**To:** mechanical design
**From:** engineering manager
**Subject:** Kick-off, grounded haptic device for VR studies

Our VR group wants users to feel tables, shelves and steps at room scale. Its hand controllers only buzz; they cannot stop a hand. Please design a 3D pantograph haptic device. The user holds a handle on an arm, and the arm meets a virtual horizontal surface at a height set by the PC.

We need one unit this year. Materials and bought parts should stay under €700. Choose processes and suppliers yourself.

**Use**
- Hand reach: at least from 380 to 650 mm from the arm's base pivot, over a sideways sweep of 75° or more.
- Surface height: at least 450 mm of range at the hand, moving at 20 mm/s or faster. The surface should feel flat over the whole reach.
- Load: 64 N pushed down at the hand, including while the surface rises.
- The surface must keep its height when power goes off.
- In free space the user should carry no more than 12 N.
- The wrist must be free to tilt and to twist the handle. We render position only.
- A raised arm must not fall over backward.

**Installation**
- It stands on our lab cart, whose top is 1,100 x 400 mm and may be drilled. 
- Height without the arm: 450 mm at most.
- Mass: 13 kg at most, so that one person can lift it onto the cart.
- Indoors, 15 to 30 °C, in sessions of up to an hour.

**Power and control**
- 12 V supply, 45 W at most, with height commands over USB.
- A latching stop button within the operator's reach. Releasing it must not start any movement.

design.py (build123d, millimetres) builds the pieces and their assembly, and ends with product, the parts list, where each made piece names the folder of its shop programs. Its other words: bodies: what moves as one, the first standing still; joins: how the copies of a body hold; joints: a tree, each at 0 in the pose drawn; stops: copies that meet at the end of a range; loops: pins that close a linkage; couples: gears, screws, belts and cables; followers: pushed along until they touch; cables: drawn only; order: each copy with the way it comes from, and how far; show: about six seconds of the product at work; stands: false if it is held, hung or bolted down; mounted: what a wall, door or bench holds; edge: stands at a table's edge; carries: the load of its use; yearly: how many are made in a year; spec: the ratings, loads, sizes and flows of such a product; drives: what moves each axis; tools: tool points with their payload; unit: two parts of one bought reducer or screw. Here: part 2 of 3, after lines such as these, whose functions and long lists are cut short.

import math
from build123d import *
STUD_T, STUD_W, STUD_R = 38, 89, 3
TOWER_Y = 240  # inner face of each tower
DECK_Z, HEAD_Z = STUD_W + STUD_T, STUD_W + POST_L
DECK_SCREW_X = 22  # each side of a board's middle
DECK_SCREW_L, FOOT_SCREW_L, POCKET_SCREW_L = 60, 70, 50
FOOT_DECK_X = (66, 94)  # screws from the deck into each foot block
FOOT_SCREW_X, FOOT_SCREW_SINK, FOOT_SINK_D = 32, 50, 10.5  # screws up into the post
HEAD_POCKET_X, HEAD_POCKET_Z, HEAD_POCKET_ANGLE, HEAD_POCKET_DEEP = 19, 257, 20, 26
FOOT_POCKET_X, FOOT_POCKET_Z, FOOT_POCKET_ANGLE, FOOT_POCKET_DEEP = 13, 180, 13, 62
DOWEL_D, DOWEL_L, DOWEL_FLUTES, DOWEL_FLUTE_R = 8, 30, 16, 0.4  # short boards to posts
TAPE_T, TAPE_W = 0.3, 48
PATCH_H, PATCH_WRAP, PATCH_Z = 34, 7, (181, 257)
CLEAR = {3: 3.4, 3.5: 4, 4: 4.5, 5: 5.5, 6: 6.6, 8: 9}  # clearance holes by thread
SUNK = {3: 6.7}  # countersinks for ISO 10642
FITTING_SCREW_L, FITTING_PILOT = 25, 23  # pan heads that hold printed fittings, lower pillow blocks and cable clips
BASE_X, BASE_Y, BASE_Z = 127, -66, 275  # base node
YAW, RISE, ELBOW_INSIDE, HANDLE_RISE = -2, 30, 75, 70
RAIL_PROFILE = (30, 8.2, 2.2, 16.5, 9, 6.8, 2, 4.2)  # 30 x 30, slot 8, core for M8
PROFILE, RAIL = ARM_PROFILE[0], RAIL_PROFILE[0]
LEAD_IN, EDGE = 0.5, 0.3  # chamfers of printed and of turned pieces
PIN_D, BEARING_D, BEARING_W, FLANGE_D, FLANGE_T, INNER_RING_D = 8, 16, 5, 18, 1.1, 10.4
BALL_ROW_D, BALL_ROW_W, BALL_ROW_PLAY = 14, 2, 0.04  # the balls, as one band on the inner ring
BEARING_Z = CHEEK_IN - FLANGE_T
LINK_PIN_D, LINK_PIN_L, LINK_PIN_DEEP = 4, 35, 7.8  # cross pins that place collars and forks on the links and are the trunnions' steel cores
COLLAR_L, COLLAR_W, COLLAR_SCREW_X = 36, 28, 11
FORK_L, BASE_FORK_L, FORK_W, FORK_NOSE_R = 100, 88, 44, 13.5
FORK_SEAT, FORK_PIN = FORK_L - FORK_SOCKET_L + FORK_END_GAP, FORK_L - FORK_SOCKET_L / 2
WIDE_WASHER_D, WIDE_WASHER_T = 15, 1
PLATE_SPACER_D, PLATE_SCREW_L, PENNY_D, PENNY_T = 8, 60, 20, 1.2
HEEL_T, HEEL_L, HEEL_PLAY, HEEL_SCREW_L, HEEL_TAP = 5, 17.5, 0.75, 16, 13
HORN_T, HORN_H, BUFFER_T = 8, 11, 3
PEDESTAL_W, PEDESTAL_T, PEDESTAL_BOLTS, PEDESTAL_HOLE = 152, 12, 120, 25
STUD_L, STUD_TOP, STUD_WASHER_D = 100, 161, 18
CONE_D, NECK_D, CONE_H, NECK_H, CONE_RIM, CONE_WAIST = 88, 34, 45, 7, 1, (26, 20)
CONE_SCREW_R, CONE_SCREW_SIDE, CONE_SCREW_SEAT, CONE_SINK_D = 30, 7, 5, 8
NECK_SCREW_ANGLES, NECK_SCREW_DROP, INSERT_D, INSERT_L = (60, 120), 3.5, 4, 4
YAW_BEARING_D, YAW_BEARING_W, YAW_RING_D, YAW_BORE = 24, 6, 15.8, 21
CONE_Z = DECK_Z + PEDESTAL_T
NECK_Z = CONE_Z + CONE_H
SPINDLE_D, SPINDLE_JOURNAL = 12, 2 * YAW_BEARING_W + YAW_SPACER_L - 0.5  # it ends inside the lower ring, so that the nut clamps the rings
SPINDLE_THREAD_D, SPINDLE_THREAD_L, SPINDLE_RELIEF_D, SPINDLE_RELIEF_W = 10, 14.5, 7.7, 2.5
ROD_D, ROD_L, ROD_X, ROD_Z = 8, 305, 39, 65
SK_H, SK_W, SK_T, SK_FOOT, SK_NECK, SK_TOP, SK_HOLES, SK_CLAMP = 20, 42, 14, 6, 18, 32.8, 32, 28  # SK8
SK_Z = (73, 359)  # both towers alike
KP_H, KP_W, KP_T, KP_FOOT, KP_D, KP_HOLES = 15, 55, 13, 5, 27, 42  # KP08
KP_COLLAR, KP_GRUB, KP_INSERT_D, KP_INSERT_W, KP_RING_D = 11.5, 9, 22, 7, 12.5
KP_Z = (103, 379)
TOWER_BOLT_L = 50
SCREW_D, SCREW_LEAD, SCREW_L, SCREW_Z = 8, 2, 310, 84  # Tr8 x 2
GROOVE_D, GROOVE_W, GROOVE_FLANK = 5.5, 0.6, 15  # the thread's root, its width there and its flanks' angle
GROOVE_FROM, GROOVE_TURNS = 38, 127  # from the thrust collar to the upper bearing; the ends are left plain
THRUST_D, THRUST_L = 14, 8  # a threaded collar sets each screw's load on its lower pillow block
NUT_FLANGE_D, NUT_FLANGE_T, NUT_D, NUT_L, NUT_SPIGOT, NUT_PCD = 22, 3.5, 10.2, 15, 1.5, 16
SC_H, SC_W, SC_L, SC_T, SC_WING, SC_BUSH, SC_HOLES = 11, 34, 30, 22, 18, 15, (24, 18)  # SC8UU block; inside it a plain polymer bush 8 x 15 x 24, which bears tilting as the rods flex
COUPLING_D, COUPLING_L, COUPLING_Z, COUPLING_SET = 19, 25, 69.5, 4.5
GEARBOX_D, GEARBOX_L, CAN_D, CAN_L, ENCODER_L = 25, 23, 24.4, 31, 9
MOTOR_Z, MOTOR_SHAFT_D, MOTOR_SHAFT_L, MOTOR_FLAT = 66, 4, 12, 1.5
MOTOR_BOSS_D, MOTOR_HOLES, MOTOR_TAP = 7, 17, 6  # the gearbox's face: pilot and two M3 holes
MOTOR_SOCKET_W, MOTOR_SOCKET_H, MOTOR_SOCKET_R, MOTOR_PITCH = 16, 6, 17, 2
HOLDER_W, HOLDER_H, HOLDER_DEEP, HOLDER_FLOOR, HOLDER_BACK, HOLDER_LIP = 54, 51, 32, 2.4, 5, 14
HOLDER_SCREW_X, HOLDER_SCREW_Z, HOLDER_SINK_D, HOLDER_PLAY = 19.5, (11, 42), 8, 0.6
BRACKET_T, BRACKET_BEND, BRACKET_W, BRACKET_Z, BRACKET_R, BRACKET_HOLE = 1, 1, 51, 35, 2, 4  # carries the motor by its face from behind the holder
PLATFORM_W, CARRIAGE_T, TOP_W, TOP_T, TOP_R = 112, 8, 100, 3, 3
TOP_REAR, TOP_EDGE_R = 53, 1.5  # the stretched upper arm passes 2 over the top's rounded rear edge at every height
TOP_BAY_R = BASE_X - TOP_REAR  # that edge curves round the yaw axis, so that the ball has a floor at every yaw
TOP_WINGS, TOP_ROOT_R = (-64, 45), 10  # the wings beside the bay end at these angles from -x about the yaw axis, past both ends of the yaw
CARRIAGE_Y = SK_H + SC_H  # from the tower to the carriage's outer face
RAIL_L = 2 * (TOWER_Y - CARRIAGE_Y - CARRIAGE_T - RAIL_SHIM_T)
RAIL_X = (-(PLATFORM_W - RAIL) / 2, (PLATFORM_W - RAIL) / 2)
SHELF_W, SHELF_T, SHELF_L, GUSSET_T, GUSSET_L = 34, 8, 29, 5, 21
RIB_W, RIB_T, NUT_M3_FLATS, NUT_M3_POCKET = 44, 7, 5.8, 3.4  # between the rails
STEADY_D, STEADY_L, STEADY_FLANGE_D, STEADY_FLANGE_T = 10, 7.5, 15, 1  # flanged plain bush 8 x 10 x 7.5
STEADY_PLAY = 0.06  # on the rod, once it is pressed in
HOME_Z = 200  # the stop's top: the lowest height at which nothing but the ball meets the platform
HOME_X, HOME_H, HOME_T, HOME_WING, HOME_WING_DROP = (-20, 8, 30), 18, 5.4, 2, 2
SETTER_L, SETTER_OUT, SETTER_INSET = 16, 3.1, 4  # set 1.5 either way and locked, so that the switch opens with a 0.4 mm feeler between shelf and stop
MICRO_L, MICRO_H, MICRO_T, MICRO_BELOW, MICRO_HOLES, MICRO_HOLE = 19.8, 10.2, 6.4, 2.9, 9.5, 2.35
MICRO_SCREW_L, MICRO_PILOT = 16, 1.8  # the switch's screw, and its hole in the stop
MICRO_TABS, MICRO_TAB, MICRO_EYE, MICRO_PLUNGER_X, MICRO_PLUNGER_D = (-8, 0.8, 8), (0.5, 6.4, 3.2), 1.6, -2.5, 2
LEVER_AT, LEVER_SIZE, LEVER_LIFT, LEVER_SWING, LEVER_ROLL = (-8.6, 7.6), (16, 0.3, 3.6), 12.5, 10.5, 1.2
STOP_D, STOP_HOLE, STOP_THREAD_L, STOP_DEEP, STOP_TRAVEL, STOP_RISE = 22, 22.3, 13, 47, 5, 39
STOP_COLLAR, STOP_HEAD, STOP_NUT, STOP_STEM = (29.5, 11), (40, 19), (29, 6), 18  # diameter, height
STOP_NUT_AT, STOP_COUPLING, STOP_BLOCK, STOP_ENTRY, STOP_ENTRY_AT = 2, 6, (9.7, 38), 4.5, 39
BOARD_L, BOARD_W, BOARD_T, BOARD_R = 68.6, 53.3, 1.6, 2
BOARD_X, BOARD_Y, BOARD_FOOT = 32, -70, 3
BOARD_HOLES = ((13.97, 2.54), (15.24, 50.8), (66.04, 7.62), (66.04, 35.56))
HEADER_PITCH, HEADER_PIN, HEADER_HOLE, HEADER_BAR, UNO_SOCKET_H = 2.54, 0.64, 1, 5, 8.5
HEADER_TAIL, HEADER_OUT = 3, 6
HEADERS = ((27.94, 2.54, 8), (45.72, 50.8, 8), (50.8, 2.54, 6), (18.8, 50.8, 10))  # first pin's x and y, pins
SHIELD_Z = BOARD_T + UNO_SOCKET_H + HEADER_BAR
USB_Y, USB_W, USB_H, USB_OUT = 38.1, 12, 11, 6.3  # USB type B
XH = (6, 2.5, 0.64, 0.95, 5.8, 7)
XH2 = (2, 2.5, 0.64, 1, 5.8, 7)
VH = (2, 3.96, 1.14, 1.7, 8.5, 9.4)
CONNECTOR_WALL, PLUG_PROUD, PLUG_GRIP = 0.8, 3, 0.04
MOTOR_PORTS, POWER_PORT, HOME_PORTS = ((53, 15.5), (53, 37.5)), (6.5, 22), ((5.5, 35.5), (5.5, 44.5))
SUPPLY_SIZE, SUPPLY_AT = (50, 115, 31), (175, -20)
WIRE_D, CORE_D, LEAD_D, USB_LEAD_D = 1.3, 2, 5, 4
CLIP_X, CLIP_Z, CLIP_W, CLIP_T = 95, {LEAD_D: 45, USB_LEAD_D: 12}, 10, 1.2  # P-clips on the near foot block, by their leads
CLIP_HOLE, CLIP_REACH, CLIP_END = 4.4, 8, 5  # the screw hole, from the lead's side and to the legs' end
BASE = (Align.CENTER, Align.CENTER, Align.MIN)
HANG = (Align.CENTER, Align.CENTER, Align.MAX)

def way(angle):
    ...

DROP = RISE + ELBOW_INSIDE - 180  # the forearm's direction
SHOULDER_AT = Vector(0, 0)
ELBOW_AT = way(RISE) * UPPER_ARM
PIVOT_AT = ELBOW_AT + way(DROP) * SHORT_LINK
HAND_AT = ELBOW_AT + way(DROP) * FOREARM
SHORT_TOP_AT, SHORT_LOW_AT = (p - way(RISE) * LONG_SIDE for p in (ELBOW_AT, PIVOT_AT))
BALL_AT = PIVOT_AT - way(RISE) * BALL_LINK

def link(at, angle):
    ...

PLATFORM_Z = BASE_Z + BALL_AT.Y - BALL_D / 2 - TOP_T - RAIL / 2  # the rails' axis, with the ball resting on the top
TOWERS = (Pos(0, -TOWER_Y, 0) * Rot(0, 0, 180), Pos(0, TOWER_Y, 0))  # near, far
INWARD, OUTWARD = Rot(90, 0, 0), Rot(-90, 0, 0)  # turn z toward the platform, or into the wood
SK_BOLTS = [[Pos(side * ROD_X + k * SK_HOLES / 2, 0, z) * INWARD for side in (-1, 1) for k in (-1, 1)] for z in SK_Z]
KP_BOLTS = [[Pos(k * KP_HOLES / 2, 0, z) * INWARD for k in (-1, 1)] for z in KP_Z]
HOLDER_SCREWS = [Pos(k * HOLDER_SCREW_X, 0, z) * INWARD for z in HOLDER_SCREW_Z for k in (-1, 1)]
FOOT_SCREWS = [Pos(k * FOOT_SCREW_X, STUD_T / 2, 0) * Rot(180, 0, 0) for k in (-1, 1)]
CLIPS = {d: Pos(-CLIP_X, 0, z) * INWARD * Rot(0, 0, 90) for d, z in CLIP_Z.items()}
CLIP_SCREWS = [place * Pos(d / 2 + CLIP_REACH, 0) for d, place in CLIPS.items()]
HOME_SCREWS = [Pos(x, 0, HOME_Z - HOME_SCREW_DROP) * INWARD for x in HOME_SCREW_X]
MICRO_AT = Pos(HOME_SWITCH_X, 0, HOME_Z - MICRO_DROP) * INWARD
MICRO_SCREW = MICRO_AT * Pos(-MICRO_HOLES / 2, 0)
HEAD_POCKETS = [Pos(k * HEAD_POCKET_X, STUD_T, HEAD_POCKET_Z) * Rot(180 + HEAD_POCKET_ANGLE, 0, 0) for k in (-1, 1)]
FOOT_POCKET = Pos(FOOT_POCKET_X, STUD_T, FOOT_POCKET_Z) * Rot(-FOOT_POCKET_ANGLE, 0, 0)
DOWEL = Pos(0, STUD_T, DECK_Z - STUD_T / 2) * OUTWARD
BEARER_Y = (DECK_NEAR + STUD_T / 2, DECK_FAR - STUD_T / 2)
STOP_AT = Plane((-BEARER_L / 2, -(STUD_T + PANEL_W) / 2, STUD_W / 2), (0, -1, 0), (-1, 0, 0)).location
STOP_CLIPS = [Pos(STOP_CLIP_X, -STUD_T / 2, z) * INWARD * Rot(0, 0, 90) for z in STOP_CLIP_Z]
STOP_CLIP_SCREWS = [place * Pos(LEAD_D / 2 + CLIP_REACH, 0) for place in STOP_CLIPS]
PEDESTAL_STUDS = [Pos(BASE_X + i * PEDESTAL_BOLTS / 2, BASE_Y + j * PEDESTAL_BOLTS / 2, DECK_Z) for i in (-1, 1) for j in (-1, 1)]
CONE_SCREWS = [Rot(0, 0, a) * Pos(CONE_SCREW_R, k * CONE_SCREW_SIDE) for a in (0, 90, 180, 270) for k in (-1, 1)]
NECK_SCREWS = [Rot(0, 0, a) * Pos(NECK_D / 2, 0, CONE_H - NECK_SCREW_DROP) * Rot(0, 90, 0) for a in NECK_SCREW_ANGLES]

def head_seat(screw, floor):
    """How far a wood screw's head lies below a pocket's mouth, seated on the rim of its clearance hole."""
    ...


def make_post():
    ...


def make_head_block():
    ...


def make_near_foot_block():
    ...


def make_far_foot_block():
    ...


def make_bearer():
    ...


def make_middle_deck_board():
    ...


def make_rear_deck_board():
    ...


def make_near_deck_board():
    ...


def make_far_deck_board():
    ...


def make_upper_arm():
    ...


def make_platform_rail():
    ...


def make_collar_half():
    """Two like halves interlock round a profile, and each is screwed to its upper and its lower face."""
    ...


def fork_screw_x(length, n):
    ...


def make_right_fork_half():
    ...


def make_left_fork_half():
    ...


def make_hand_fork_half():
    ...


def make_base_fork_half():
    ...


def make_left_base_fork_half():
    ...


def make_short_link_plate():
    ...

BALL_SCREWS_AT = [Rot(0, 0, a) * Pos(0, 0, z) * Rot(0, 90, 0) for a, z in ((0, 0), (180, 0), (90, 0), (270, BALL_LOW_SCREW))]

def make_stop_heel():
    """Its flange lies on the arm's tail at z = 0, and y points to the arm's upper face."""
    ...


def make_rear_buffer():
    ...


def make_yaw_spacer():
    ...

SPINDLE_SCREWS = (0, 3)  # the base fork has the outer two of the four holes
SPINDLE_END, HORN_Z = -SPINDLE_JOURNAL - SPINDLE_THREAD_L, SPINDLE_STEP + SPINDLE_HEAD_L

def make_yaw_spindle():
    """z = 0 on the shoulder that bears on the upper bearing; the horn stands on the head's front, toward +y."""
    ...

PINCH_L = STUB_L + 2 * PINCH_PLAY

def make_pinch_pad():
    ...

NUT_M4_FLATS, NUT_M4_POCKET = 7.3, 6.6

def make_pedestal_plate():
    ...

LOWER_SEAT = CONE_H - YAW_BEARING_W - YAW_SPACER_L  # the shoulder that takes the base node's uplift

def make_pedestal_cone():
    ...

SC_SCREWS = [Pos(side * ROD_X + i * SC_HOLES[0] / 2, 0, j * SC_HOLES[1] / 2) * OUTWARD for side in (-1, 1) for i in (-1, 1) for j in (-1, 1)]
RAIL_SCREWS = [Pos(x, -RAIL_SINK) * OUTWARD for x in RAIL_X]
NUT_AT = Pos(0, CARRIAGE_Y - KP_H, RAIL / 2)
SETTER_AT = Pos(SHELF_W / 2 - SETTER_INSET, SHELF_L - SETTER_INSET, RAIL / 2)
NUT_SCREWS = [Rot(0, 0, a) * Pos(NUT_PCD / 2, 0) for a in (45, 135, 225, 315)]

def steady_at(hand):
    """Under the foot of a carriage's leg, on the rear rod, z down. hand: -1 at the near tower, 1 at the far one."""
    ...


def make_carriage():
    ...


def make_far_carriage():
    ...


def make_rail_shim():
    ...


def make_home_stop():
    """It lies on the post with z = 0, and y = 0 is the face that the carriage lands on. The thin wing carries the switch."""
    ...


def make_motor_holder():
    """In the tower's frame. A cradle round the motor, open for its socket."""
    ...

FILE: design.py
def make_motor_bracket():
    """In the tower's frame: a bar under the holder's upper screws, and a leg bent over the gearbox's face."""
    outside, bar = BRACKET_T + BRACKET_BEND, 2 * (HOLDER_SCREW_Z[1] - BRACKET_Z)
    with BuildPart() as bracket:
        with BuildSketch(Plane.XZ):
            with Locations((0, HOLDER_SCREW_Z[1])):
                RectangleRounded(BRACKET_W, bar, BRACKET_R)
                Rectangle(GEARBOX_D, MOTOR_Z - BRACKET_BEND - HOLDER_SCREW_Z[1], align=(Align.CENTER, Align.MIN))
                with GridLocations(2 * HOLDER_SCREW_X, 0, 2, 1):
                    Circle(BRACKET_HOLE / 2, mode=Mode.SUBTRACT)
        extrude(amount=BRACKET_T)
        with BuildSketch(Plane.YZ), Locations((-outside, MOTOR_Z - BRACKET_BEND)):
            Circle(outside)
            Circle(BRACKET_BEND, mode=Mode.SUBTRACT)
            Rectangle(outside, outside, align=(Align.MIN, Align.MIN), mode=Mode.INTERSECT)
        extrude(amount=GEARBOX_D / 2, both=True)
        with BuildSketch(Plane.XY.offset(MOTOR_Z)), Locations((0, -KP_H)):
            Circle(GEARBOX_D / 2)
            Rectangle(GEARBOX_D, KP_H - outside, align=(Align.CENTER, Align.MIN))
            Circle(MOTOR_BOSS_D / 2 + 0.1, mode=Mode.SUBTRACT)
            with GridLocations(MOTOR_HOLES, 0, 2, 1):
                Circle(CLEAR[3] / 2, mode=Mode.SUBTRACT)
        extrude(amount=BRACKET_T)
    return bracket.part


def top_outline():
    """About the middle of the straight part. Behind it, two wings flank the bay that the upper arm rises through."""
    x, y = TOP_W / 2, RAIL_L / 2
    yaw_axis = Vector(x + TOP_BAY_R, BASE_Y)
    far_tip, near_tip = (yaw_axis - way(a) * TOP_BAY_R for a in TOP_WINGS)
    far_root, near_root = roots = [Vector(x, BASE_Y - TOP_BAY_R * math.tan(math.radians(a))) for a in TOP_WINGS]
    with BuildSketch() as outline:
        with BuildLine():
            Polyline(far_tip, far_root, (x, y), (-x, y), (-x, -y), (x, -y), near_root, near_tip)
            ThreePointArc(near_tip, (x, BASE_Y), far_tip)
        make_face()
        corners = outline.vertices().group_by(Axis.Y)
        fillet(corners[0] + corners[-1] + outline.vertices().sort_by(Axis.X)[-2:], TOP_R)
        fillet([outline.vertices().sort_by_distance(root)[0] for root in roots], TOP_ROOT_R)
    return outline.sketch


def make_platform_top():
    with BuildPart() as top:
        extrude(top_outline(), amount=TOP_T)
        fillet(top.faces().sort_by(Axis.Z)[-1].edges(), TOP_EDGE_R)
    return top.part


def header_pins(x, y, pins):
    return [(x + k * HEADER_PITCH, y) for k in range(pins)]


def connector_pins(poles, pitch, *_):
    return [(k - (poles - 1) / 2) * pitch for k in range(poles)]


PORTS = [(XH, at) for at in MOTOR_PORTS] + [(VH, POWER_PORT)] + [(XH2, at) for at in HOME_PORTS]


def board_outline():
    with BuildSketch() as outline:
        RectangleRounded(BOARD_L, BOARD_W, BOARD_R, align=(Align.MIN, Align.MIN))
        with Locations(*BOARD_HOLES):
            Circle(1.6, mode=Mode.SUBTRACT)
    return outline.sketch


def make_motor_shield():
    with BuildPart() as board:
        extrude(board_outline(), amount=BOARD_T)
        with Locations(*[p for row in HEADERS for p in header_pins(*row)]):
            Hole(HEADER_HOLE / 2)
        for kind, (x, y) in PORTS:
            with Locations(*[(x, y + k) for k in connector_pins(*kind)]):
                Hole(kind[3] / 2)
    return board.part


# Bought parts
def ring(outside, bore, height):
    with BuildPart() as piece:
        Cylinder(outside / 2, height, align=BASE)
        Hole(bore / 2)
    return piece.part


def rod(d, length):
    with BuildPart() as piece:
        Cylinder(d / 2, length, align=BASE)
        chamfer(piece.edges().filter_by(GeomType.CIRCLE), d / 10)
    return piece.part


def screw_stud(d, length):
    with BuildPart() as piece:
        Cylinder(d / 2, length, align=HANG)
        chamfer(piece.faces().sort_by(Axis.Z)[0].edges(), d / 10)
    return piece.part


def make_dowel():
    with BuildPart() as dowel:
        Cylinder(DOWEL_D / 2, DOWEL_L)
        chamfer(dowel.edges().filter_by(GeomType.CIRCLE), 1)
        with PolarLocations(DOWEL_D / 2, DOWEL_FLUTES, start_angle=180 / DOWEL_FLUTES):
            Cylinder(DOWEL_FLUTE_R, DOWEL_L, mode=Mode.SUBTRACT)
    return dowel.part


def screw(d, length, head, key=0, key_floor=0, cross=False, point=0):
    """head: its outline (r, z) from the shank up to the top; the shank points to -z."""
    tip = [(0.2, -length), (d / 2, point - length)] if point else [(0.38 * d, -length), (d / 2, 0.12 * d - length)]
    with BuildPart() as piece:
        with BuildSketch(Plane.XZ):
            Polygon((0, -length), *tip, *head, (0, head[-1][1]), align=None)
        revolve(axis=Axis.Z)
        with BuildSketch(Plane.XY.offset(key_floor)):
            if cross:
                Rectangle(key, key / 5)
                Rectangle(key / 5, key)
            else:
                RegularPolygon(key / 2, 6, major_radius=False)
        extrude(amount=2 * d, mode=Mode.SUBTRACT)
    return piece.part


def button_screw(d, length):  # ISO 7380
    dome = [(0.5, 0), (0.95, 0), (0.95, 0.08), (0.84, 0.26), (0.64, 0.44), (0.42, 0.55)]
    rim, key = {3: (0.95, 2), 5: (0.95, 3), 8: (0.875, 5)}[d]
    return screw(d, length, [(d * min(r, rim), d * z) for r, z in dome], key, 0.18 * d)


def cap_screw(d, length):  # ISO 4762
    r, key = {3: (2.75, 2.5), 4: (3.5, 3)}[d]
    return screw(d, length, [(d / 2, 0), (r, 0), (r, 0.9 * d), (r - 0.1 * d, d)], key, 0.45 * d)


def sunk_screw(d, length):  # ISO 10642
    r, key = SUNK[d] / 2, {3: 2}[d]
    return screw(d, length, [(d / 2, d / 2 - r), (r, 0)], key, -0.4 * d)


def pan_screw(d, length, point=0):  # ISO 7045, or a tapping screw
    r, high = 0.95 * d, (0.83 if point else 0.74) * d
    return screw(d, length, [(d / 2, 0), (r, 0), (r, 0.5 * high), (0.85 * r, 0.8 * high), (0.6 * r, high)], 0.9 * d, 0.35 * high, True, point)


def wood_screw(d, length):
    return screw(d, length, [(d / 2, -d / 2), (d, 0)], d, -0.4 * d, True, 1.2 * d)


def grub_screw(d, length):  # ISO 4026
    return screw(d, length, [(d / 2, 0)], d / 2, -0.4 * length)


NUTS = {3: (5.5, 2.4), 4: (7, 3.2), 5: (8, 4.7), 6: (10, 5.2), 10: (16, 8.4)}  # across flats, height


def hex_nut(d, collar=0):  # ISO 4032; with a collar ISO 10511
    flats, high = NUTS[d]
    with BuildPart() as nut:
        with BuildSketch():
            RegularPolygon(flats / 2, 6, major_radius=False)
        extrude(amount=high)
        with BuildSketch(Plane.XZ):
            Polygon((0, 0), (flats / 2, 0), (0.6 * flats, flats / 17), (0.6 * flats, high - flats / 17), (flats / 2, high), (0, high), align=None)
        revolve(axis=Axis.Z, mode=Mode.INTERSECT)
        if collar:
            with Locations((0, 0, high)):
                Cone(0.47 * flats, 0.4 * flats, collar, align=BASE)
        Hole(d / 2)
    return nut.part


def make_insert():
    with BuildPart() as insert:
        Cylinder(INSERT_D / 2, INSERT_L, align=HANG)
        Hole(1.5)
    return insert.part


HAMMER_L, HAMMER_W, HAMMER_T, HAMMER_BEVEL, HAMMER_RIB, HAMMER_R = 10, 5.8, 3.1, 1, 1.3, 2.6


def make_slot_nut():
    """Its shoulders bear under the lips on z = 0; the slot runs along x."""
    half, low = HAMMER_L / 2, HAMMER_BEVEL - HAMMER_T
    with BuildPart() as nut:
        with BuildSketch(Plane.YZ):
            Polygon((-half, 0), (-half, low), (HAMMER_BEVEL - half, -HAMMER_T), (half - HAMMER_BEVEL, -HAMMER_T), (half, low), (half, 0), align=None)
        extrude(amount=HAMMER_W / 2, both=True)
        with BuildSketch() as head:  # two round corners let it turn a quarter in the slot
            Rectangle(HAMMER_W, HAMMER_L)
            fillet([v for v in head.vertices() if v.X * v.Y > 0], HAMMER_R)
        extrude(amount=-HAMMER_T, mode=Mode.INTERSECT)
        with BuildSketch() as neck:
            Rectangle(HAMMER_W, HAMMER_W)
            fillet([v for v in neck.vertices() if v.X * v.Y > 0], HAMMER_R)
        extrude(amount=HAMMER_RIB)
        Hole(2.5)
    return nut.part


def make_pivot_outer_ring():
    with BuildPart() as outer:
        Cylinder(BEARING_D / 2, BEARING_W, align=BASE)
        Cylinder(FLANGE_D / 2, FLANGE_T, align=BASE)
        Hole(INNER_RING_D / 2 + 0.1)
        with Locations((0, 0, 0), (0, 0, BEARING_W)):  # the shields lie back
            Cylinder(BEARING_D / 2 - 1, 0.6, mode=Mode.SUBTRACT)
        with Locations((0, 0, BEARING_W / 2)):
            Cylinder(BALL_ROW_D / 2 + BALL_ROW_PLAY, BALL_ROW_W + 2 * BALL_ROW_PLAY, mode=Mode.SUBTRACT)
    return outer.part


def make_pivot_inner_ring():
    with BuildPart() as inner:
        Cylinder(INNER_RING_D / 2, BEARING_W, align=BASE)
        with Locations((0, 0, BEARING_W / 2)):
            Cylinder(BALL_ROW_D / 2, BALL_ROW_W)
        Hole(PIN_D / 2)
    return inner.part


def make_yaw_outer_ring():
    with BuildPart() as outer:
        Cylinder(YAW_BEARING_D / 2, YAW_BEARING_W, align=BASE)
        Hole(YAW_RING_D / 2 + 0.1)
        with Locations((0, 0, 0), (0, 0, YAW_BEARING_W)):
            Cylinder(YAW_BORE / 2, 0.6, mode=Mode.SUBTRACT)
    return outer.part


SK_CLAMP_AT = Pos(SK_NECK / 2 - 3, 0, SK_CLAMP) * Rot(0, 90, 0)


def make_rod_support():
    """Its foot stands on z = 0, the rod runs along y."""
    with BuildPart() as support:
        Box(SK_W, SK_T, SK_FOOT, align=BASE)
        Box(SK_NECK, SK_T, SK_TOP, align=BASE)
        chamfer(support.edges().filter_by(Axis.Y).group_by(Axis.Z)[-1], 1)
        with GridLocations(SK_HOLES, 0, 2, 1):
            Hole(CLEAR[5] / 2)
        with Locations((0, 0, SK_H)):
            Cylinder(ROD_D / 2, SK_T, rotation=(90, 0, 0), mode=Mode.SUBTRACT)
            Box(1.5, SK_T, SK_TOP, align=BASE, mode=Mode.SUBTRACT)
        with Locations(SK_CLAMP_AT):
            Cylinder(3.7, SK_NECK, align=BASE, mode=Mode.SUBTRACT)
            Cylinder(CLEAR[4] / 2, SK_NECK / 2 - 3, align=HANG, mode=Mode.SUBTRACT)
            Cylinder(2, SK_NECK, align=HANG, mode=Mode.SUBTRACT)
    return support.part


def make_pillow_block():
    """Housing and outer ring; the screw runs along z, and the foot lies toward +y."""
    with BuildPart() as block:
        with BuildSketch():
            Circle(KP_D / 2)
            Rectangle(KP_D, KP_H, align=(Align.CENTER, Align.MIN))
            with Locations((0, KP_H - KP_FOOT / 2)):
                Rectangle(KP_HOLES, KP_FOOT)
        extrude(amount=KP_T / 2, both=True)
        with BuildSketch(Plane.XZ.offset(-KP_H)):
            SlotOverall(KP_W, KP_T)
        extrude(amount=KP_FOOT)
        with Locations(*[Pos(k * KP_HOLES / 2, KP_H) * INWARD for k in (-1, 1)]):
            Hole(2.65, KP_FOOT)
        Hole(KP_RING_D / 2 + 0.1)
        with Locations((0, 0, -KP_T / 2), (0, 0, KP_T / 2)):
            Cylinder(KP_INSERT_D / 2 - 1, KP_T - KP_INSERT_W, mode=Mode.SUBTRACT)
    return block.part


KP_GRUBS = [Rot(0, 0, a) * Pos(0, 0, KP_GRUB) * Rot(0, 90, 0) for a in (-45, -135)]


def make_pillow_block_ring():
    with BuildPart() as inner:
        with Locations((0, 0, -KP_INSERT_W / 2)):
            Cylinder(KP_RING_D / 2, KP_COLLAR + KP_INSERT_W / 2, align=BASE)
        Hole(SCREW_D / 2)
        with Locations(*KP_GRUBS):
            Cylinder(1.5, KP_RING_D, align=BASE, mode=Mode.SUBTRACT)
    return inner.part


THRUST_GRUB = Rot(0, 0, -90) * Pos(0, 0, THRUST_L / 2) * Rot(0, 90, 0)


def make_thrust_collar():
    with BuildPart() as collar:
        Cylinder(THRUST_D / 2, THRUST_L, align=BASE)
        chamfer(collar.edges().filter_by(GeomType.CIRCLE), EDGE)
        Hole(SCREW_D / 2)
        with Locations(THRUST_GRUB):
            Cylinder(1.5, THRUST_D, align=BASE, mode=Mode.SUBTRACT)
    return collar.part


def make_linear_bush():
    """Its seat lies on z = 0, the rod runs along y."""
    with BuildPart() as block:
        with BuildSketch(Plane.XZ):
            Rectangle(SC_W, SC_WING, align=(Align.CENTER, Align.MIN))
            with Locations((0, SC_WING)):
                Trapezoid(SC_BUSH, SC_T - SC_WING, 70, align=(Align.CENTER, Align.MIN))
            with Locations((-SC_W / 2, SC_H / 2), (SC_W / 2, SC_H / 2)):
                Rectangle(2, 4, mode=Mode.SUBTRACT)
            with Locations((0, SC_H)):
                Circle(ROD_D / 2 + 0.02, mode=Mode.SUBTRACT)
        extrude(amount=SC_L / 2, both=True)
        with Locations(*[Pos(0, k * SC_L / 2, SC_H) * INWARD for k in (-1, 1)]):
            Cylinder(SC_BUSH / 2 - 1, 6, mode=Mode.SUBTRACT)
        with GridLocations(*SC_HOLES, 2, 2):
            Hole(CLEAR[3] / 2)
            Cylinder(2, 8, align=BASE, mode=Mode.SUBTRACT)
    return block.part


def make_steady_bush():
    """Its flange seats on z = 0."""
    with BuildPart() as bush:
        Cylinder(STEADY_D / 2, STEADY_L - STEADY_FLANGE_T, align=HANG)
        chamfer(bush.edges().group_by(Axis.Z)[0], LEAD_IN)
        Cylinder(STEADY_FLANGE_D / 2, STEADY_FLANGE_T, align=BASE)
        Hole((ROD_D + STEADY_PLAY) / 2)
    return bush.part


def make_lead_screw():
    root, top = GROOVE_D / 2, SCREW_D / 2 + 0.2
    mouth = GROOVE_W / 2 + (top - root) * math.tan(math.radians(GROOVE_FLANK))
    with BuildPart() as groove:
        with BuildLine():
            Helix(SCREW_LEAD, SCREW_LEAD, SCREW_D / 2)
        with BuildSketch(Plane.XZ):
            Polygon((root, -GROOVE_W / 2), (top, -mouth), (top, mouth), (root, GROOVE_W / 2), align=None)
        sweep(is_frenet=True)
    with BuildPart() as lead_screw:
        add(rod(SCREW_D, SCREW_L))
        with Locations(*[Pos(0, 0, GROOVE_FROM + k * SCREW_LEAD) * Rot(0, 0, 90) for k in range(GROOVE_TURNS)]):
            add(groove.part, mode=Mode.SUBTRACT)
    return lead_screw.part


def make_lead_nut():
    with BuildPart() as nut:
        Cylinder(NUT_FLANGE_D / 2, NUT_FLANGE_T, align=BASE)
        with Locations((0, 0, -NUT_SPIGOT)):
            Cylinder(NUT_D / 2, NUT_L, align=BASE)
        Hole(SCREW_D / 2)
        with Locations(*NUT_SCREWS):
            Hole(1.75)
    return nut.part


# Set screws: their direction and height, and the radius that their tips bear on
COUPLING_GRUBS = [(Rot(0, 0, a) * Pos(0, 0, z) * Rot(0, 90, 0), r) for a, z, r in (
    (-45, COUPLING_SET, MOTOR_FLAT), (-135, COUPLING_SET, MOTOR_SHAFT_D / 2), (-45, COUPLING_L - COUPLING_SET, SCREW_D / 2), (-135, COUPLING_L - COUPLING_SET, SCREW_D / 2))]


def make_coupling():
    with BuildPart() as coupling:
        Cylinder(COUPLING_D / 2, COUPLING_L, align=BASE)
        chamfer(coupling.edges().filter_by(GeomType.CIRCLE), LEAD_IN)
        Hole(MOTOR_SHAFT_D / 2)
        with Locations((0, 0, SCREW_Z - COUPLING_Z)):
            Cylinder(SCREW_D / 2, COUPLING_L, align=BASE, mode=Mode.SUBTRACT)
        with BuildSketch(Plane.XZ), Locations((COUPLING_D / 2, COUPLING_L / 2)), GridLocations(0, 2, 1, 5):  # the beam's cuts
            Rectangle(4, 0.5)
        revolve(axis=Axis.Z, mode=Mode.SUBTRACT)
        with Locations(*[p for p, _ in COUPLING_GRUBS]):
            Cylinder(2, COUPLING_D, align=BASE, mode=Mode.SUBTRACT)
    return coupling.part


MOTOR_SOCKET_AT = Pos(0, -MOTOR_SOCKET_R, MOTOR_SOCKET_H / 2 + 1 - GEARBOX_L - CAN_L - ENCODER_L) * INWARD
MOTOR_SCREWS = [Pos(k * MOTOR_HOLES / 2, 0) for k in (-1, 1)]
MOTOR_PLUG = (MOTOR_SOCKET_W - 2 * CONNECTOR_WALL, MOTOR_SOCKET_H - 2 * CONNECTOR_WALL, 4)  # width, height, depth in the socket


def make_gear_motor():
    """The gearbox's face lies on z = 0, the encoder's socket looks toward -y."""
    with BuildPart() as motor:
        Cylinder(GEARBOX_D / 2, GEARBOX_L, align=HANG)
        chamfer(motor.edges().filter_by(GeomType.CIRCLE), 0.3)
        Cylinder(CAN_D / 2, GEARBOX_L + CAN_L, align=HANG)
        Cylinder(CAN_D / 2 - 0.5, GEARBOX_L + CAN_L + ENCODER_L, align=HANG)
        Cylinder(MOTOR_BOSS_D / 2, 2.5, align=BASE)
        Cylinder(MOTOR_SHAFT_D / 2 + 0.02, 16, mode=Mode.SUBTRACT)
        with Locations(*MOTOR_SCREWS):
            Cylinder(1.5, MOTOR_TAP, align=HANG, mode=Mode.SUBTRACT)
        with Locations(MOTOR_SOCKET_AT):
            Box(MOTOR_SOCKET_W, MOTOR_SOCKET_H, MOTOR_SOCKET_R, align=HANG)
            Box(*MOTOR_PLUG, align=HANG, mode=Mode.SUBTRACT)
    return motor.part


def make_motor_shaft():
    with BuildPart() as shaft:
        with Locations((0, 0, -8)):
            Cylinder(MOTOR_SHAFT_D / 2, MOTOR_SHAFT_L + 8, align=BASE)
        with Locations((MOTOR_FLAT, 0, 4)):
            Box(MOTOR_SHAFT_D, MOTOR_SHAFT_D, MOTOR_SHAFT_L, align=(Align.MIN, Align.CENTER, Align.MIN), mode=Mode.SUBTRACT)
    return shaft.part


def make_tape_patch():
    """Round the post's front edge and onto its outer face; the post's middle is the origin."""
    with BuildPart() as patch:
        with BuildSketch():
            RectangleRounded(STUD_W + 2 * TAPE_T, STUD_T + 2 * TAPE_T, STUD_R + TAPE_T)
            RectangleRounded(STUD_W, STUD_T, STUD_R, mode=Mode.SUBTRACT)
            with Locations((PATCH_WRAP - STUD_W / 2, STUD_R - STUD_T / 2)):
                Rectangle(STUD_W, STUD_W, align=(Align.MAX, Align.MIN), mode=Mode.INTERSECT)
        extrude(amount=PATCH_H / 2, both=True)
    return patch.part


def make_platform_tape():
    """From the front rail over the top and down the rear rail, at the far end only, which the ball never reaches."""
    rear, step = PLATFORM_W / 2, TOP_REAR - TOP_W
    under = [(RAIL_PROFILE[6] - rear, 0), (step - TOP_T, 0), (step, TOP_T), (TOP_REAR, TOP_T)]
    wrap = [(rear, 0), (rear, -RAIL / 3), (rear + TAPE_T, -RAIL / 3), (rear + TAPE_T, 0)]
    with BuildPart() as tape:
        with BuildSketch(Plane.XZ):
            Polygon(*under, *wrap, *[(x, z + TAPE_T) for x, z in under[::-1]], align=None)
        extrude(amount=TAPE_W / 2, both=True)
    return tape.part


USB_AT = Pos(-USB_OUT, USB_Y, BOARD_T + USB_H / 2) * Rot(0, -90, 0)
USB_NOSE = (7.3, 8, 8)


def make_arduino():
    with BuildPart() as uno:
        extrude(board_outline(), amount=BOARD_T)
        with Locations(USB_AT):
            Box(USB_H, USB_W, 16, align=HANG)
            Box(*USB_NOSE, align=HANG, mode=Mode.SUBTRACT)
        with Locations((4.8, 7.6, BOARD_T)):  # power jack
            Box(13.2, 9, 11, align=BASE)
        with Locations((46.4, 16.4, BOARD_T)):  # controller
            Box(35, 10, 7, align=BASE)
        with Locations((19, 7, BOARD_T), (19, 14, BOARD_T)):
            Cylinder(3.15, 5.5, align=BASE)
        for x, y, pins in HEADERS:
            with Locations((x + (pins - 1) * HEADER_PITCH / 2, y, BOARD_T)):
                Box(pins * HEADER_PITCH, HEADER_PITCH, UNO_SOCKET_H, align=BASE)
            with Locations(*[(*p, BOARD_T + 1) for p in header_pins(x, y, pins)]):
                Box(HEADER_PIN, HEADER_PIN - PLUG_GRIP, UNO_SOCKET_H, align=BASE, mode=Mode.SUBTRACT)
    return uno.part


def make_header_pin():
    with BuildPart() as pin:
        with Locations((0, 0, HEADER_TAIL)):
            Box(HEADER_PIN, HEADER_PIN, HEADER_TAIL + HEADER_BAR + HEADER_OUT, align=HANG)
    return pin.part


def header_bar(pins):
    """It hangs under the shield from z = 0."""
    with BuildPart() as bar:
        with Locations(((pins - 1) * HEADER_PITCH / 2, 0)):
            Box(pins * HEADER_PITCH, HEADER_PITCH, HEADER_BAR, align=HANG)
        with Locations(*header_pins(0, 0, pins)):
            Box(HEADER_PIN, HEADER_PIN, HEADER_BAR, align=HANG, mode=Mode.SUBTRACT)
    return bar.part


def plug_size(poles, pitch, pin, bore, width, height):
    return width - 2 * CONNECTOR_WALL, poles * pitch + 0.8, height - 2


def wire_socket(kind):
    """Its pins lie along y, and a slot in one wall keys the plug."""
    across, along, deep = plug_size(*kind)
    with BuildPart() as socket:
        Box(kind[4], along + 2 * CONNECTOR_WALL, kind[5], align=BASE)
        with Locations((0, 0, kind[5])):
            Box(across, along, deep, align=HANG, mode=Mode.SUBTRACT)
            Box(across, 2, deep, align=(Align.MIN, Align.CENTER, Align.MAX), mode=Mode.SUBTRACT)
        with Locations(*[(0, y) for y in connector_pins(*kind)]):
            Box(kind[2], kind[2], 3.2, align=HANG)
    return socket.part


def wire_plug(across, along, deep, key=0):
    """z = 0 at its socket's mouth."""
    with BuildPart() as plug:
        with Locations((0, 0, PLUG_PROUD)):
            Box(across, along + PLUG_GRIP, deep + PLUG_PROUD, align=HANG)
            if key:
                Box(across / 2 + CONNECTOR_WALL, key, deep + PLUG_PROUD, align=(Align.MIN, Align.CENTER, Align.MAX))
        chamfer(plug.faces().sort_by(Axis.Z)[0].edges(), 0.3)
    return plug.part


USB_GRIP = (11, 12, 24)

def make_usb_plug():
    with BuildPart() as plug:
        Box(*USB_GRIP, align=BASE)
        fillet(plug.edges().filter_by(Axis.Z), 2)
        Box(USB_NOSE[0] + PLUG_GRIP, *USB_NOSE[1:], align=HANG)
    return plug.part


def make_power_supply():
    with BuildPart() as supply:
        Box(*SUPPLY_SIZE, align=BASE)
        fillet(supply.edges(), 4)
        with BuildSketch(Plane.XZ.offset(-SUPPLY_SIZE[1] / 2)), Locations((0, SUPPLY_SIZE[2] / 2)):  # IEC C8 inlet
            SlotOverall(18, 9)
        extrude(amount=14, mode=Mode.SUBTRACT)
    return supply.part


def make_stop_switch():
    """The stop button's body; its collar seats on the panel at z = 0."""
    with BuildPart() as body:
        Cylinder(STOP_COLLAR[0] / 2, STOP_COLLAR[1], align=BASE)
        fillet(body.edges().group_by(Axis.Z)[-1], 1.2)
        Cylinder(STOP_D / 2, STOP_THREAD_L, align=HANG)
        with Locations((0, 0, STOP_COLLAR[1])):
            Cylinder(STOP_STEM / 2 + 0.15, STOP_TRAVEL + 1, align=HANG, mode=Mode.SUBTRACT)
    return body.part


def make_stop_head():
    with BuildPart() as head:
        with Locations((0, 0, STOP_RISE)):
            Cylinder(STOP_HEAD[0] / 2, STOP_HEAD[1], align=HANG)
            fillet(head.edges().group_by(Axis.Z)[-1], STOP_HEAD[1] / 2)
            fillet(head.edges().group_by(Axis.Z)[0], 1.5)
            Cylinder(STOP_STEM / 2, STOP_RISE - STOP_COLLAR[1] + 1, align=HANG)
    return head.part


def make_stop_nut():
    with BuildPart() as nut:
        with BuildSketch(Plane.XY.offset(-STOP_NUT_AT)):
            Circle(STOP_NUT[0] / 2)
            Circle(STOP_D / 2, mode=Mode.SUBTRACT)
            with PolarLocations(STOP_NUT[0] / 2, 12):
                Circle(STOP_NUT[0] / 20, mode=Mode.SUBTRACT)
        extrude(amount=-STOP_NUT[1])
    return nut.part


def make_stop_contacts():
    """The contact block on its coupling; a wire goes in at each end."""
    with BuildPart() as contacts:
        with Locations((0, 0, -STOP_THREAD_L)):
            Box(STOP_COLLAR[0], STOP_COLLAR[0], STOP_COUPLING, align=HANG)
            fillet(contacts.edges().filter_by(Axis.Z), 2)
        with Locations((0, 0, -STOP_DEEP)):
            Box(*STOP_BLOCK, STOP_DEEP - STOP_THREAD_L - STOP_COUPLING, align=BASE)
        with Locations((0, 0, -STOP_ENTRY_AT)), GridLocations(0, STOP_BLOCK[1], 1, 2):
            Box(STOP_ENTRY, 12, STOP_ENTRY, mode=Mode.SUBTRACT)
    return contacts.part


def make_home_switch():
    """The case lies on z = 0, the origin between its holes and the lever toward +y."""
    top = MICRO_H - MICRO_BELOW
    with BuildPart() as case:
        with Locations((0, -MICRO_BELOW)):
            Box(MICRO_L, MICRO_H, MICRO_T, align=(Align.CENTER, Align.MIN, Align.MIN))
        chamfer(case.edges().filter_by(Axis.Z), 0.4)
        with GridLocations(MICRO_HOLES, 0, 2, 1):
            Hole(MICRO_HOLE / 2)
        with Locations((MICRO_PLUNGER_X, top - 1.4, MICRO_T / 2)):  # the plunger's guide
            Box(MICRO_PLUNGER_D + 0.9, 2.8, MICRO_PLUNGER_D + 0.1, mode=Mode.SUBTRACT)
        with Locations((*LEVER_AT, MICRO_T / 2)):
            Cylinder(LEVER_ROLL / 2 + 0.05, LEVER_SIZE[2] + 0.2, mode=Mode.SUBTRACT)
        with BuildSketch(Plane.XY.offset(MICRO_T - 1.2)), Locations((0, top - MICRO_H / 2)):  # joint of case and cover
            Rectangle(MICRO_L, MICRO_H)
            Rectangle(MICRO_L - 0.4, MICRO_H - 0.4, mode=Mode.SUBTRACT)
        extrude(amount=0.15, mode=Mode.SUBTRACT)
    return case.part


def make_home_switch_lever():
    under = LEVER_AT[1] + (MICRO_PLUNGER_X - LEVER_AT[0]) * math.tan(math.radians(LEVER_LIFT))
    foot = MICRO_H - MICRO_BELOW - 1
    with BuildPart() as lever:
        with Locations(Pos(*LEVER_AT, MICRO_T / 2) * Rot(0, 0, LEVER_LIFT)):
            Cylinder(LEVER_ROLL / 2, LEVER_SIZE[2])
            Box(*LEVER_SIZE, align=(Align.MIN, Align.CENTER, Align.CENTER))
        with Locations(Pos(MICRO_PLUNGER_X, foot, MICRO_T / 2) * OUTWARD):  # the plunger, which follows the lever
            Cylinder(MICRO_PLUNGER_D / 2, under - 0.1 - foot, align=BASE)
    return lever.part


def make_home_switch_tabs():
    with BuildPart() as tabs:
        with Locations(*[(x, -MICRO_BELOW, MICRO_T / 2) for x in MICRO_TABS]):
            Box(*MICRO_TAB, align=(Align.CENTER, Align.MAX, Align.CENTER))
        with Locations((0, 2.2 - MICRO_BELOW - MICRO_TAB[1], MICRO_T / 2)):
            Cylinder(MICRO_EYE / 2, MICRO_L, rotation=(0, 90, 0), mode=Mode.SUBTRACT)
    return tabs.part


def p_clip(d):
    """Its legs lie on z = 0 toward +x, and the lead runs along y."""
    with BuildPart() as clip:
        with BuildSketch():
            Rectangle(d / 2 + CLIP_REACH + CLIP_END, CLIP_W, align=(Align.MIN, Align.CENTER))
            with Locations((d / 2 + CLIP_REACH, 0)):
                Circle(CLIP_HOLE / 2, mode=Mode.SUBTRACT)
        extrude(amount=2 * CLIP_T)  # both legs, screwed shut, as one
        fillet(clip.edges().filter_by(Axis.Z).filter_by(GeomType.LINE).group_by(Axis.X)[-1], 0.4 * CLIP_W)
        with Locations(Pos(0, 0, d / 2 + CLIP_T) * INWARD):
            Cylinder(d / 2 + CLIP_T, CLIP_W)
            Hole(d / 2)
    return clip.part


def make_rubber_foot():
    with BuildPart() as foot:
        Cone(4.2, 5, BOARD_FOOT, align=HANG)
    return foot.part


# Places
HALVES = (Location(), Rot(180, 0, 0))
ALONG = Rot(0, 90, 0)  # turns a profile's z along a link's x
COLLARS = [link(SHOULDER_AT, RISE), link(SHORT_TOP_AT, RISE), link(SHORT_LOW_AT, RISE), link(ELBOW_AT, DROP), link(PIVOT_AT, DROP), link(HAND_AT, HANDLE_RISE)]
FORKS = [link(ELBOW_AT, RISE + 180), link(PIVOT_AT, RISE + 180), link(HAND_AT, DROP + 180)]
FORK_SCREWS = ((1, 3), (0, 3), (1, 3))  # the holes that are used
BASE_FORK = link(SHOULDER_AT, -90)
BALL = link(BALL_AT, RISE)
SHORT = link((SHORT_TOP_AT + SHORT_LOW_AT) / 2, DROP)
HANDLE = COLLARS[-1] * ALONG
TAIL = COLLARS[0] * Pos(-COLLAR_L / 2, 0) * Rot(0, -90, 0)
# Each clamping screw, on the profile's axis: six collars, three forks, the ball, the base fork
CLAMPS = ([c * h * Pos(k * COLLAR_SCREW_X, 0) * OUTWARD for c in COLLARS for h in HALVES for k in (-1, 1)]
          + [f * h * Pos(fork_screw_x(FORK_L, n), 0) * OUTWARD for f, used in zip(FORKS, FORK_SCREWS) for h in HALVES for n in used])
BALL_CLAMPS = [BALL * ALONG * p for p in BALL_SCREWS_AT]
BASE_CLAMPS = [BASE_FORK * h * Pos(fork_screw_x(BASE_FORK_L, n), 0) * OUTWARD for h in HALVES for n in SPINDLE_SCREWS]
LINK_PINS = COLLARS[:5] + [f * Pos(FORK_PIN, 0) for f in FORKS]
PIVOT_BEARINGS = [c * h * Pos(0, 0, BEARING_Z) for c in COLLARS for h in HALVES]
PADS = [HANDLE * h * Pos(0, 0, PINCH_L / 2) for h in HALVES]
CONE = Pos(BASE_X, BASE_Y, CONE_Z)
SPINDLE = Pos(BASE_X, BASE_Y, NECK_Z) * Rot(0, 0, YAW + 90)
BUFFER = SPINDLE * Pos(0, PROFILE / 2 - HORN_T, HORN_Z + HORN_H / 2) * INWARD
YAW_BEARINGS = [CONE * Pos(0, 0, z - YAW_BEARING_W) for z in (CONE_H, LOWER_SEAT)]
CARRIAGES = [t * Pos(0, -CARRIAGE_Y, PLATFORM_Z) for t in TOWERS]
SHAFTS = [t * Pos(0, -KP_H) for t in TOWERS]
SUPPORTS = [t * Pos(k * ROD_X, 0, z) * INWARD * Rot(0, 0, 90 - 90 * k) for t in TOWERS for z in SK_Z for k in (-1, 1)]
PILLOWS = [s * Pos(0, 0, z) for s in SHAFTS for z in KP_Z]
THRUSTS = [s * Pos(0, 0, KP_Z[0] + KP_COLLAR) for s in SHAFTS]
MICROS = [t * MICRO_AT * Pos(0, 0, HOME_WING + MICRO_T) * Rot(0, 180, 0) for t in TOWERS]
BEARERS = [Pos(STUD_W, y, 0) * Rot(0, 0, a) for y, a in zip(BEARER_Y, (0, 180))]
STOP = BEARERS[0] * STOP_AT
POWER_CLIPS = [TOWERS[0] * CLIPS[LEAD_D], *[BEARERS[0] * p for p in STOP_CLIPS]]
ALL_CLIP_SCREWS = [TOWERS[0] * p for p in CLIP_SCREWS] + [BEARERS[0] * p for p in STOP_CLIP_SCREWS]
TOWER_BOLTS = [(t * p, foot) for t in TOWERS for p, foot in [(p, SK_FOOT) for p in SK_BOLTS[0] + SK_BOLTS[1]] + [(p, KP_FOOT) for p in KP_BOLTS[1]]]
DECK_SCREWS = ([Pos(row * STUD_W + k * DECK_SCREW_X, y, DECK_Z) for row in (0, 1, 2) for y in BEARER_Y for k in (-1, 1)]
               + [Pos(x, k * (TOWER_Y + STUD_T / 2), DECK_Z) for x in FOOT_DECK_X for k in (-1, 1)])
POCKET_SCREWS = [t * p * Pos(0, 0, -head_seat(4, deep)) for t in TOWERS for p, deep in [(FOOT_POCKET, FOOT_POCKET_DEEP)] + [(p, HEAD_POCKET_DEEP) for p in HEAD_POCKETS]]
PATCHES = [Pos(0, k * (TOWER_Y + STUD_T / 2), z + PATCH_H / 2) * Rot(90 - 90 * k, 0, 0) for k in (-1, 1) for z in PATCH_Z]
RAILS = [Pos(x, RAIL_L / 2, PLATFORM_Z) * INWARD for x in RAIL_X]
TOP_Z = PLATFORM_Z + RAIL / 2
UNO = Pos(BOARD_X, BOARD_Y, BOARD_FOOT) * Rot(0, 0, 180)
SHIELD = UNO * Pos(0, 0, SHIELD_Z)
HEADER_PLACES = [SHIELD * Pos(x, y) for x, y, _ in HEADERS]
PIN_PLACES = [SHIELD * Pos(*p) for row in HEADERS for p in header_pins(*row)]
SOCKETS = [SHIELD * Pos(*at, BOARD_T) for _, at in PORTS]
PLUGS = [p * Pos(0, 0, kind[5]) for p, (kind, _) in zip(SOCKETS, PORTS)]
MOTOR_PLUGS = [s * Pos(0, 0, MOTOR_Z) * MOTOR_SOCKET_AT for s in SHAFTS]
WASHER_M4_T, WASHER_M5_T, WASHER_M6_T, SHIM_T = 0.8, 1, 1.6, 1

if __name__ == "__main__":
    post, head_block, bearer, rail = make_post(), make_head_block(), make_bearer(), make_platform_rail()
    collar_half, link_plate = make_collar_half(), make_short_link_plate()
    right_fork_half, left_fork_half, hand_fork_half = make_right_fork_half(), make_left_fork_half(), make_hand_fork_half()
    rail_shim, home_stop, thrust_collar, home_switch, home_lever = make_rail_shim(), make_home_stop(), make_thrust_collar(), make_home_switch(), make_home_switch_lever()
    sphere_screw, switch_screw, power_clip, home_tabs = button_screw(5, 10), pan_screw(2.2, MICRO_SCREW_L, 1.8), p_clip(LEAD_D), make_home_switch_tabs()
    steady_bush, holder, bracket, pad = make_steady_bush(), make_motor_holder(), make_motor_bracket(), make_pinch_pad()
    clamp_screw, slot_nut, wide_washer, penny_washer = button_screw(5, 12), make_slot_nut(), ring(WIDE_WASHER_D, 5.3, WIDE_WASHER_T), ring(PENNY_D, 5.3, PENNY_T)
    pivot_outer, pivot_inner = make_pivot_outer_ring(), make_pivot_inner_ring()
    yaw_outer, yaw_inner = make_yaw_outer_ring(), ring(YAW_RING_D, SPINDLE_D, YAW_BEARING_W)
    support, pillow, pillow_ring, bush = make_rod_support(), make_pillow_block(), make_pillow_block_ring(), make_linear_bush()
    guide_rod, lead_screw, lead_nut, coupling = rod(ROD_D, ROD_L), make_lead_screw(), make_lead_nut(), make_coupling()
    motor, motor_shaft, patch, tape = make_gear_motor(), make_motor_shaft(), make_tape_patch(), make_platform_tape()
    board_screw, foot_screw, pocket_screw = wood_screw(4, DECK_SCREW_L), wood_screw(5, FOOT_SCREW_L), wood_screw(4, POCKET_SCREW_L)
    tower_bolt, pillow_screw, holder_screw = pan_screw(5, TOWER_BOLT_L), pan_screw(4.8, FITTING_SCREW_L, 3.8), pan_screw(3.5, FITTING_SCREW_L, 2.8)
    cone_screw, support_screw, nut_screw, bush_screw = cap_screw(4, 16), cap_screw(4, 12), cap_screw(3, 16), cap_screw(3, 25)
    motor_screw, rail_screw, pad_screw, link_pin = button_screw(3, 5), button_screw(8, 20), sunk_screw(3, 8), rod(LINK_PIN_D, LINK_PIN_L)
    insert, neck_screw, collar_grub, coupling_grub, setting_screw = make_insert(), grub_screw(3, 5), grub_screw(3, 3), grub_screw(4, 6), grub_screw(3, SETTER_L)
    nut_m3, nut_m5, nut_m6, locknut_m3, locknut_m4 = hex_nut(3), hex_nut(5), hex_nut(6), hex_nut(3, 1.6), hex_nut(4, 1.8)
    washer_m4, washer_m5, washer_m6 = ring(9, 4.3, WASHER_M4_T), ring(10, 5.3, WASHER_M5_T), ring(STUD_WASHER_D, 6.4, WASHER_M6_T)
    stud, dowel, rubber_foot = screw_stud(6, STUD_L), make_dowel(), make_rubber_foot()
    header_pin, bar_8 = make_header_pin(), header_bar(8)
    xh_socket, xh_plug, motor_plug = wire_socket(XH), wire_plug(*plug_size(*XH), 2), wire_plug(*MOTOR_PLUG)
    home_socket, home_plug = wire_socket(XH2), wire_plug(*plug_size(*XH2), 2)
    assembly = Compound(children=[
        *[p * bearer for p in BEARERS],  # Bearer
        TOWERS[0] * make_near_foot_block(),  # Near foot block-1
        TOWERS[1] * make_far_foot_block(),  # Far foot block-1
        *[t * Pos(0, 0, STUD_W) * post for t in TOWERS],  # Post
        *[t * Pos(0, 0, HEAD_Z) * head_block for t in TOWERS],  # Head block
        Pos(STUD_W, 0, STUD_W) * make_middle_deck_board(),  # Middle deck board-1
        Pos(2 * STUD_W, 0, STUD_W) * make_rear_deck_board(),  # Rear deck board-1
        TOWERS[0] * Pos(0, STUD_T, STUD_W) * make_near_deck_board(),  # Near deck board-1
        TOWERS[1] * Pos(0, STUD_T, STUD_W) * make_far_deck_board(),  # Far deck board-1
        *[t * DOWEL * dowel for t in TOWERS],  # Dowel
        *[p * board_screw for p in DECK_SCREWS],  # Deck screw
        *[t * p * Pos(0, 0, -head_seat(5, FOOT_SCREW_SINK)) * foot_screw for t in TOWERS for p in FOOT_SCREWS],  # Foot screw
        *[p * pocket_screw for p in POCKET_SCREWS],  # Pocket screw
        *[p * patch for p in PATCHES],  # Tape patch
        *[p * support for p in SUPPORTS],  # Rod support
        *[p * SK_CLAMP_AT * support_screw for p in SUPPORTS],  # Support clamp screw
        *[t * Pos(k * ROD_X, -SK_H, ROD_Z) * guide_rod for t in TOWERS for k in (-1, 1)],  # Guide rod
        *[p * pillow for p in PILLOWS],  # Pillow block
        *[p * pillow_ring for p in PILLOWS],  # Pillow block inner ring
        *[p * g * Pos(0, 0, SCREW_D / 2 + 3) * collar_grub for p in PILLOWS for g in KP_GRUBS],  # Pillow block set screw
        *[p * thrust_collar for p in THRUSTS],  # Thrust collar
        *[p * THRUST_GRUB * Pos(0, 0, SCREW_D / 2 + 3) * collar_grub for p in THRUSTS],  # Thrust collar set screw
        *[t * Pos(0, 0, HOME_Z) * INWARD * home_stop for t in TOWERS],  # Home stop
        *[t * p * Pos(0, 0, HOME_T) * holder_screw for t in TOWERS for p in HOME_SCREWS],  # Home stop screw
        *[p * home_switch for p in MICROS],  # Home switch
        *[p * home_lever for p in MICROS],  # Home switch lever
        *[p * home_tabs for p in MICROS],  # Home switch tabs
        *[t * MICRO_SCREW * Pos(0, 0, HOME_WING + MICRO_T) * switch_screw for t in TOWERS],  # Home switch screw
        *[p * Pos(0, 0, foot) * tower_bolt for p, foot in TOWER_BOLTS],  # Tower bolt
        *[p * HALVES[1] * Pos(0, 0, STUD_T) * washer_m5 for p, _ in TOWER_BOLTS],  # Tower washer
        *[p * HALVES[1] * Pos(0, 0, STUD_T + WASHER_M5_T) * nut_m5 for p, _ in TOWER_BOLTS],  # Tower nut
        *[t * p * Pos(0, 0, KP_FOOT) * pillow_screw for t in TOWERS for p in KP_BOLTS[0]],  # Pillow block screw
        *[t * holder for t in TOWERS],  # Motor holder
        *[t * p * Pos(0, 0, HOLDER_BACK) * holder_screw for t in TOWERS for p in HOLDER_SCREWS],  # Holder screw
        *[t * bracket for t in TOWERS],  # Motor bracket
        *[s * p * Pos(0, 0, MOTOR_Z + BRACKET_T) * motor_screw for s in SHAFTS for p in MOTOR_SCREWS],  # Motor screw
        *[s * Pos(0, 0, MOTOR_Z) * motor for s in SHAFTS],  # Gear motor
        *[s * Pos(0, 0, MOTOR_Z) * Rot(0, 0, -45) * motor_shaft for s in SHAFTS],  # Gear motor shaft
        *[s * Pos(0, 0, COUPLING_Z) * coupling for s in SHAFTS],  # Coupling
        *[s * Pos(0, 0, COUPLING_Z) * p * Pos(0, 0, r + 6) * coupling_grub for s in SHAFTS for p, r in COUPLING_GRUBS],  # Coupling set screw
        *[s * Pos(0, 0, SCREW_Z) * lead_screw for s in SHAFTS],  # Lead screw
        *[c * NUT_AT * lead_nut for c in CARRIAGES],  # Lead screw nut
        *[c * NUT_AT * p * Pos(0, 0, NUT_FLANGE_T) * nut_screw for c in CARRIAGES for p in NUT_SCREWS],  # Flange screw
        *[c * NUT_AT * p * HALVES[1] * Pos(0, 0, SHELF_T) * locknut_m3 for c in CARRIAGES for p in NUT_SCREWS],  # Flange screw nut
        CARRIAGES[0] * make_carriage(),  # Carriage-1
        CARRIAGES[1] * make_far_carriage(),  # Far carriage-1
        *[c * steady_at(hand) * steady_bush for c, hand in zip(CARRIAGES, (-1, 1))],  # Steady bush
        *[c * SETTER_AT * insert for c in CARRIAGES],  # Home insert
        *[c * SETTER_AT * Pos(0, 0, SETTER_L - SETTER_OUT - SHELF_T) * setting_screw for c in CARRIAGES],  # Home setting screw
        *[c * SETTER_AT * nut_m3 for c in CARRIAGES],  # Home jam nut
        *[c * Pos(k * ROD_X, 0) * OUTWARD * bush for c in CARRIAGES for k in (-1, 1)],  # Linear bush
        *[c * p * Pos(0, 0, SC_WING) * bush_screw for c in CARRIAGES for p in SC_SCREWS],  # Bush screw
        *[c * p * HALVES[1] * Pos(0, 0, CARRIAGE_T - NUT_M3_POCKET) * Rot(0, 0, 30) * nut_m3 for c in CARRIAGES for p in SC_SCREWS],  # Bush nut
        *[c * Pos(x, -CARRIAGE_T) * INWARD * rail_shim for c in CARRIAGES for x in RAIL_X],  # Rail shim
        *[p * rail for p in RAILS],  # Platform rail
        *[c * p * rail_screw for c in CARRIAGES for p in RAIL_SCREWS],  # Rail screw, thread lock
        Pos(TOP_REAR - TOP_W / 2, 0, TOP_Z) * make_platform_top(),  # Platform top-1
        Pos(0, (RAIL_L - TAPE_W) / 2, TOP_Z) * tape,  # Platform tape-1
        Pos(BASE_X, BASE_Y, DECK_Z) * make_pedestal_plate(),  # Pedestal plate-1
        CONE * make_pedestal_cone(),  # Pedestal cone-1
        *[CONE * p * Pos(0, 0, CONE_SCREW_SEAT) * cone_screw for p in CONE_SCREWS],  # Cone screw
        *[CONE * p * Pos(0, 0, NUT_M4_POCKET - PEDESTAL_T) * HALVES[1] * locknut_m4 for p in CONE_SCREWS],  # Cone nut
        *[CONE * p * insert for p in NECK_SCREWS],  # Neck insert
        *[CONE * p * neck_screw for p in NECK_SCREWS],  # Neck set screw
        *[p * Pos(0, 0, STUD_TOP - DECK_Z) * stud for p in PEDESTAL_STUDS],  # Pedestal stud
        *[p * end * washer_m6 for end in (Pos(0, 0, PEDESTAL_T), HALVES[1] * Pos(0, 0, STUD_T)) for p in PEDESTAL_STUDS],  # Pedestal washer
        *[p * end * Pos(0, 0, WASHER_M6_T) * nut_m6 for end in (Pos(0, 0, PEDESTAL_T), HALVES[1] * Pos(0, 0, STUD_T)) for p in PEDESTAL_STUDS],  # Pedestal nut
        *[p * yaw_outer for p in YAW_BEARINGS],  # Yaw bearing outer ring
        *[p * yaw_inner for p in YAW_BEARINGS],  # Yaw bearing inner ring
        CONE * Pos(0, 0, LOWER_SEAT) * make_yaw_spacer(),  # Yaw spacer-1
        SPINDLE * make_yaw_spindle(),  # Yaw spindle-1
        YAW_BEARINGS[1] * HALVES[1] * ring(16, SPINDLE_THREAD_D, SHIM_T),  # Yaw shim-1
        YAW_BEARINGS[1] * HALVES[1] * Pos(0, 0, SHIM_T) * hex_nut(SPINDLE_THREAD_D, 3),  # Yaw locknut-1
        BUFFER * make_rear_buffer(),  # Rear buffer-1
        BASE_FORK * make_base_fork_half(),  # Base fork half-1
        BASE_FORK * HALVES[1] * make_left_base_fork_half(),  # Left base fork half-1
        link(SHOULDER_AT, RISE) * Pos(-COLLAR_L / 2, 0) * ALONG * make_upper_arm(),  # Upper arm-1
        TAIL * make_stop_heel(),  # Stop heel-1
        TAIL * Pos(0, 0, HEEL_T) * button_screw(5, HEEL_SCREW_L),  # Heel screw-1
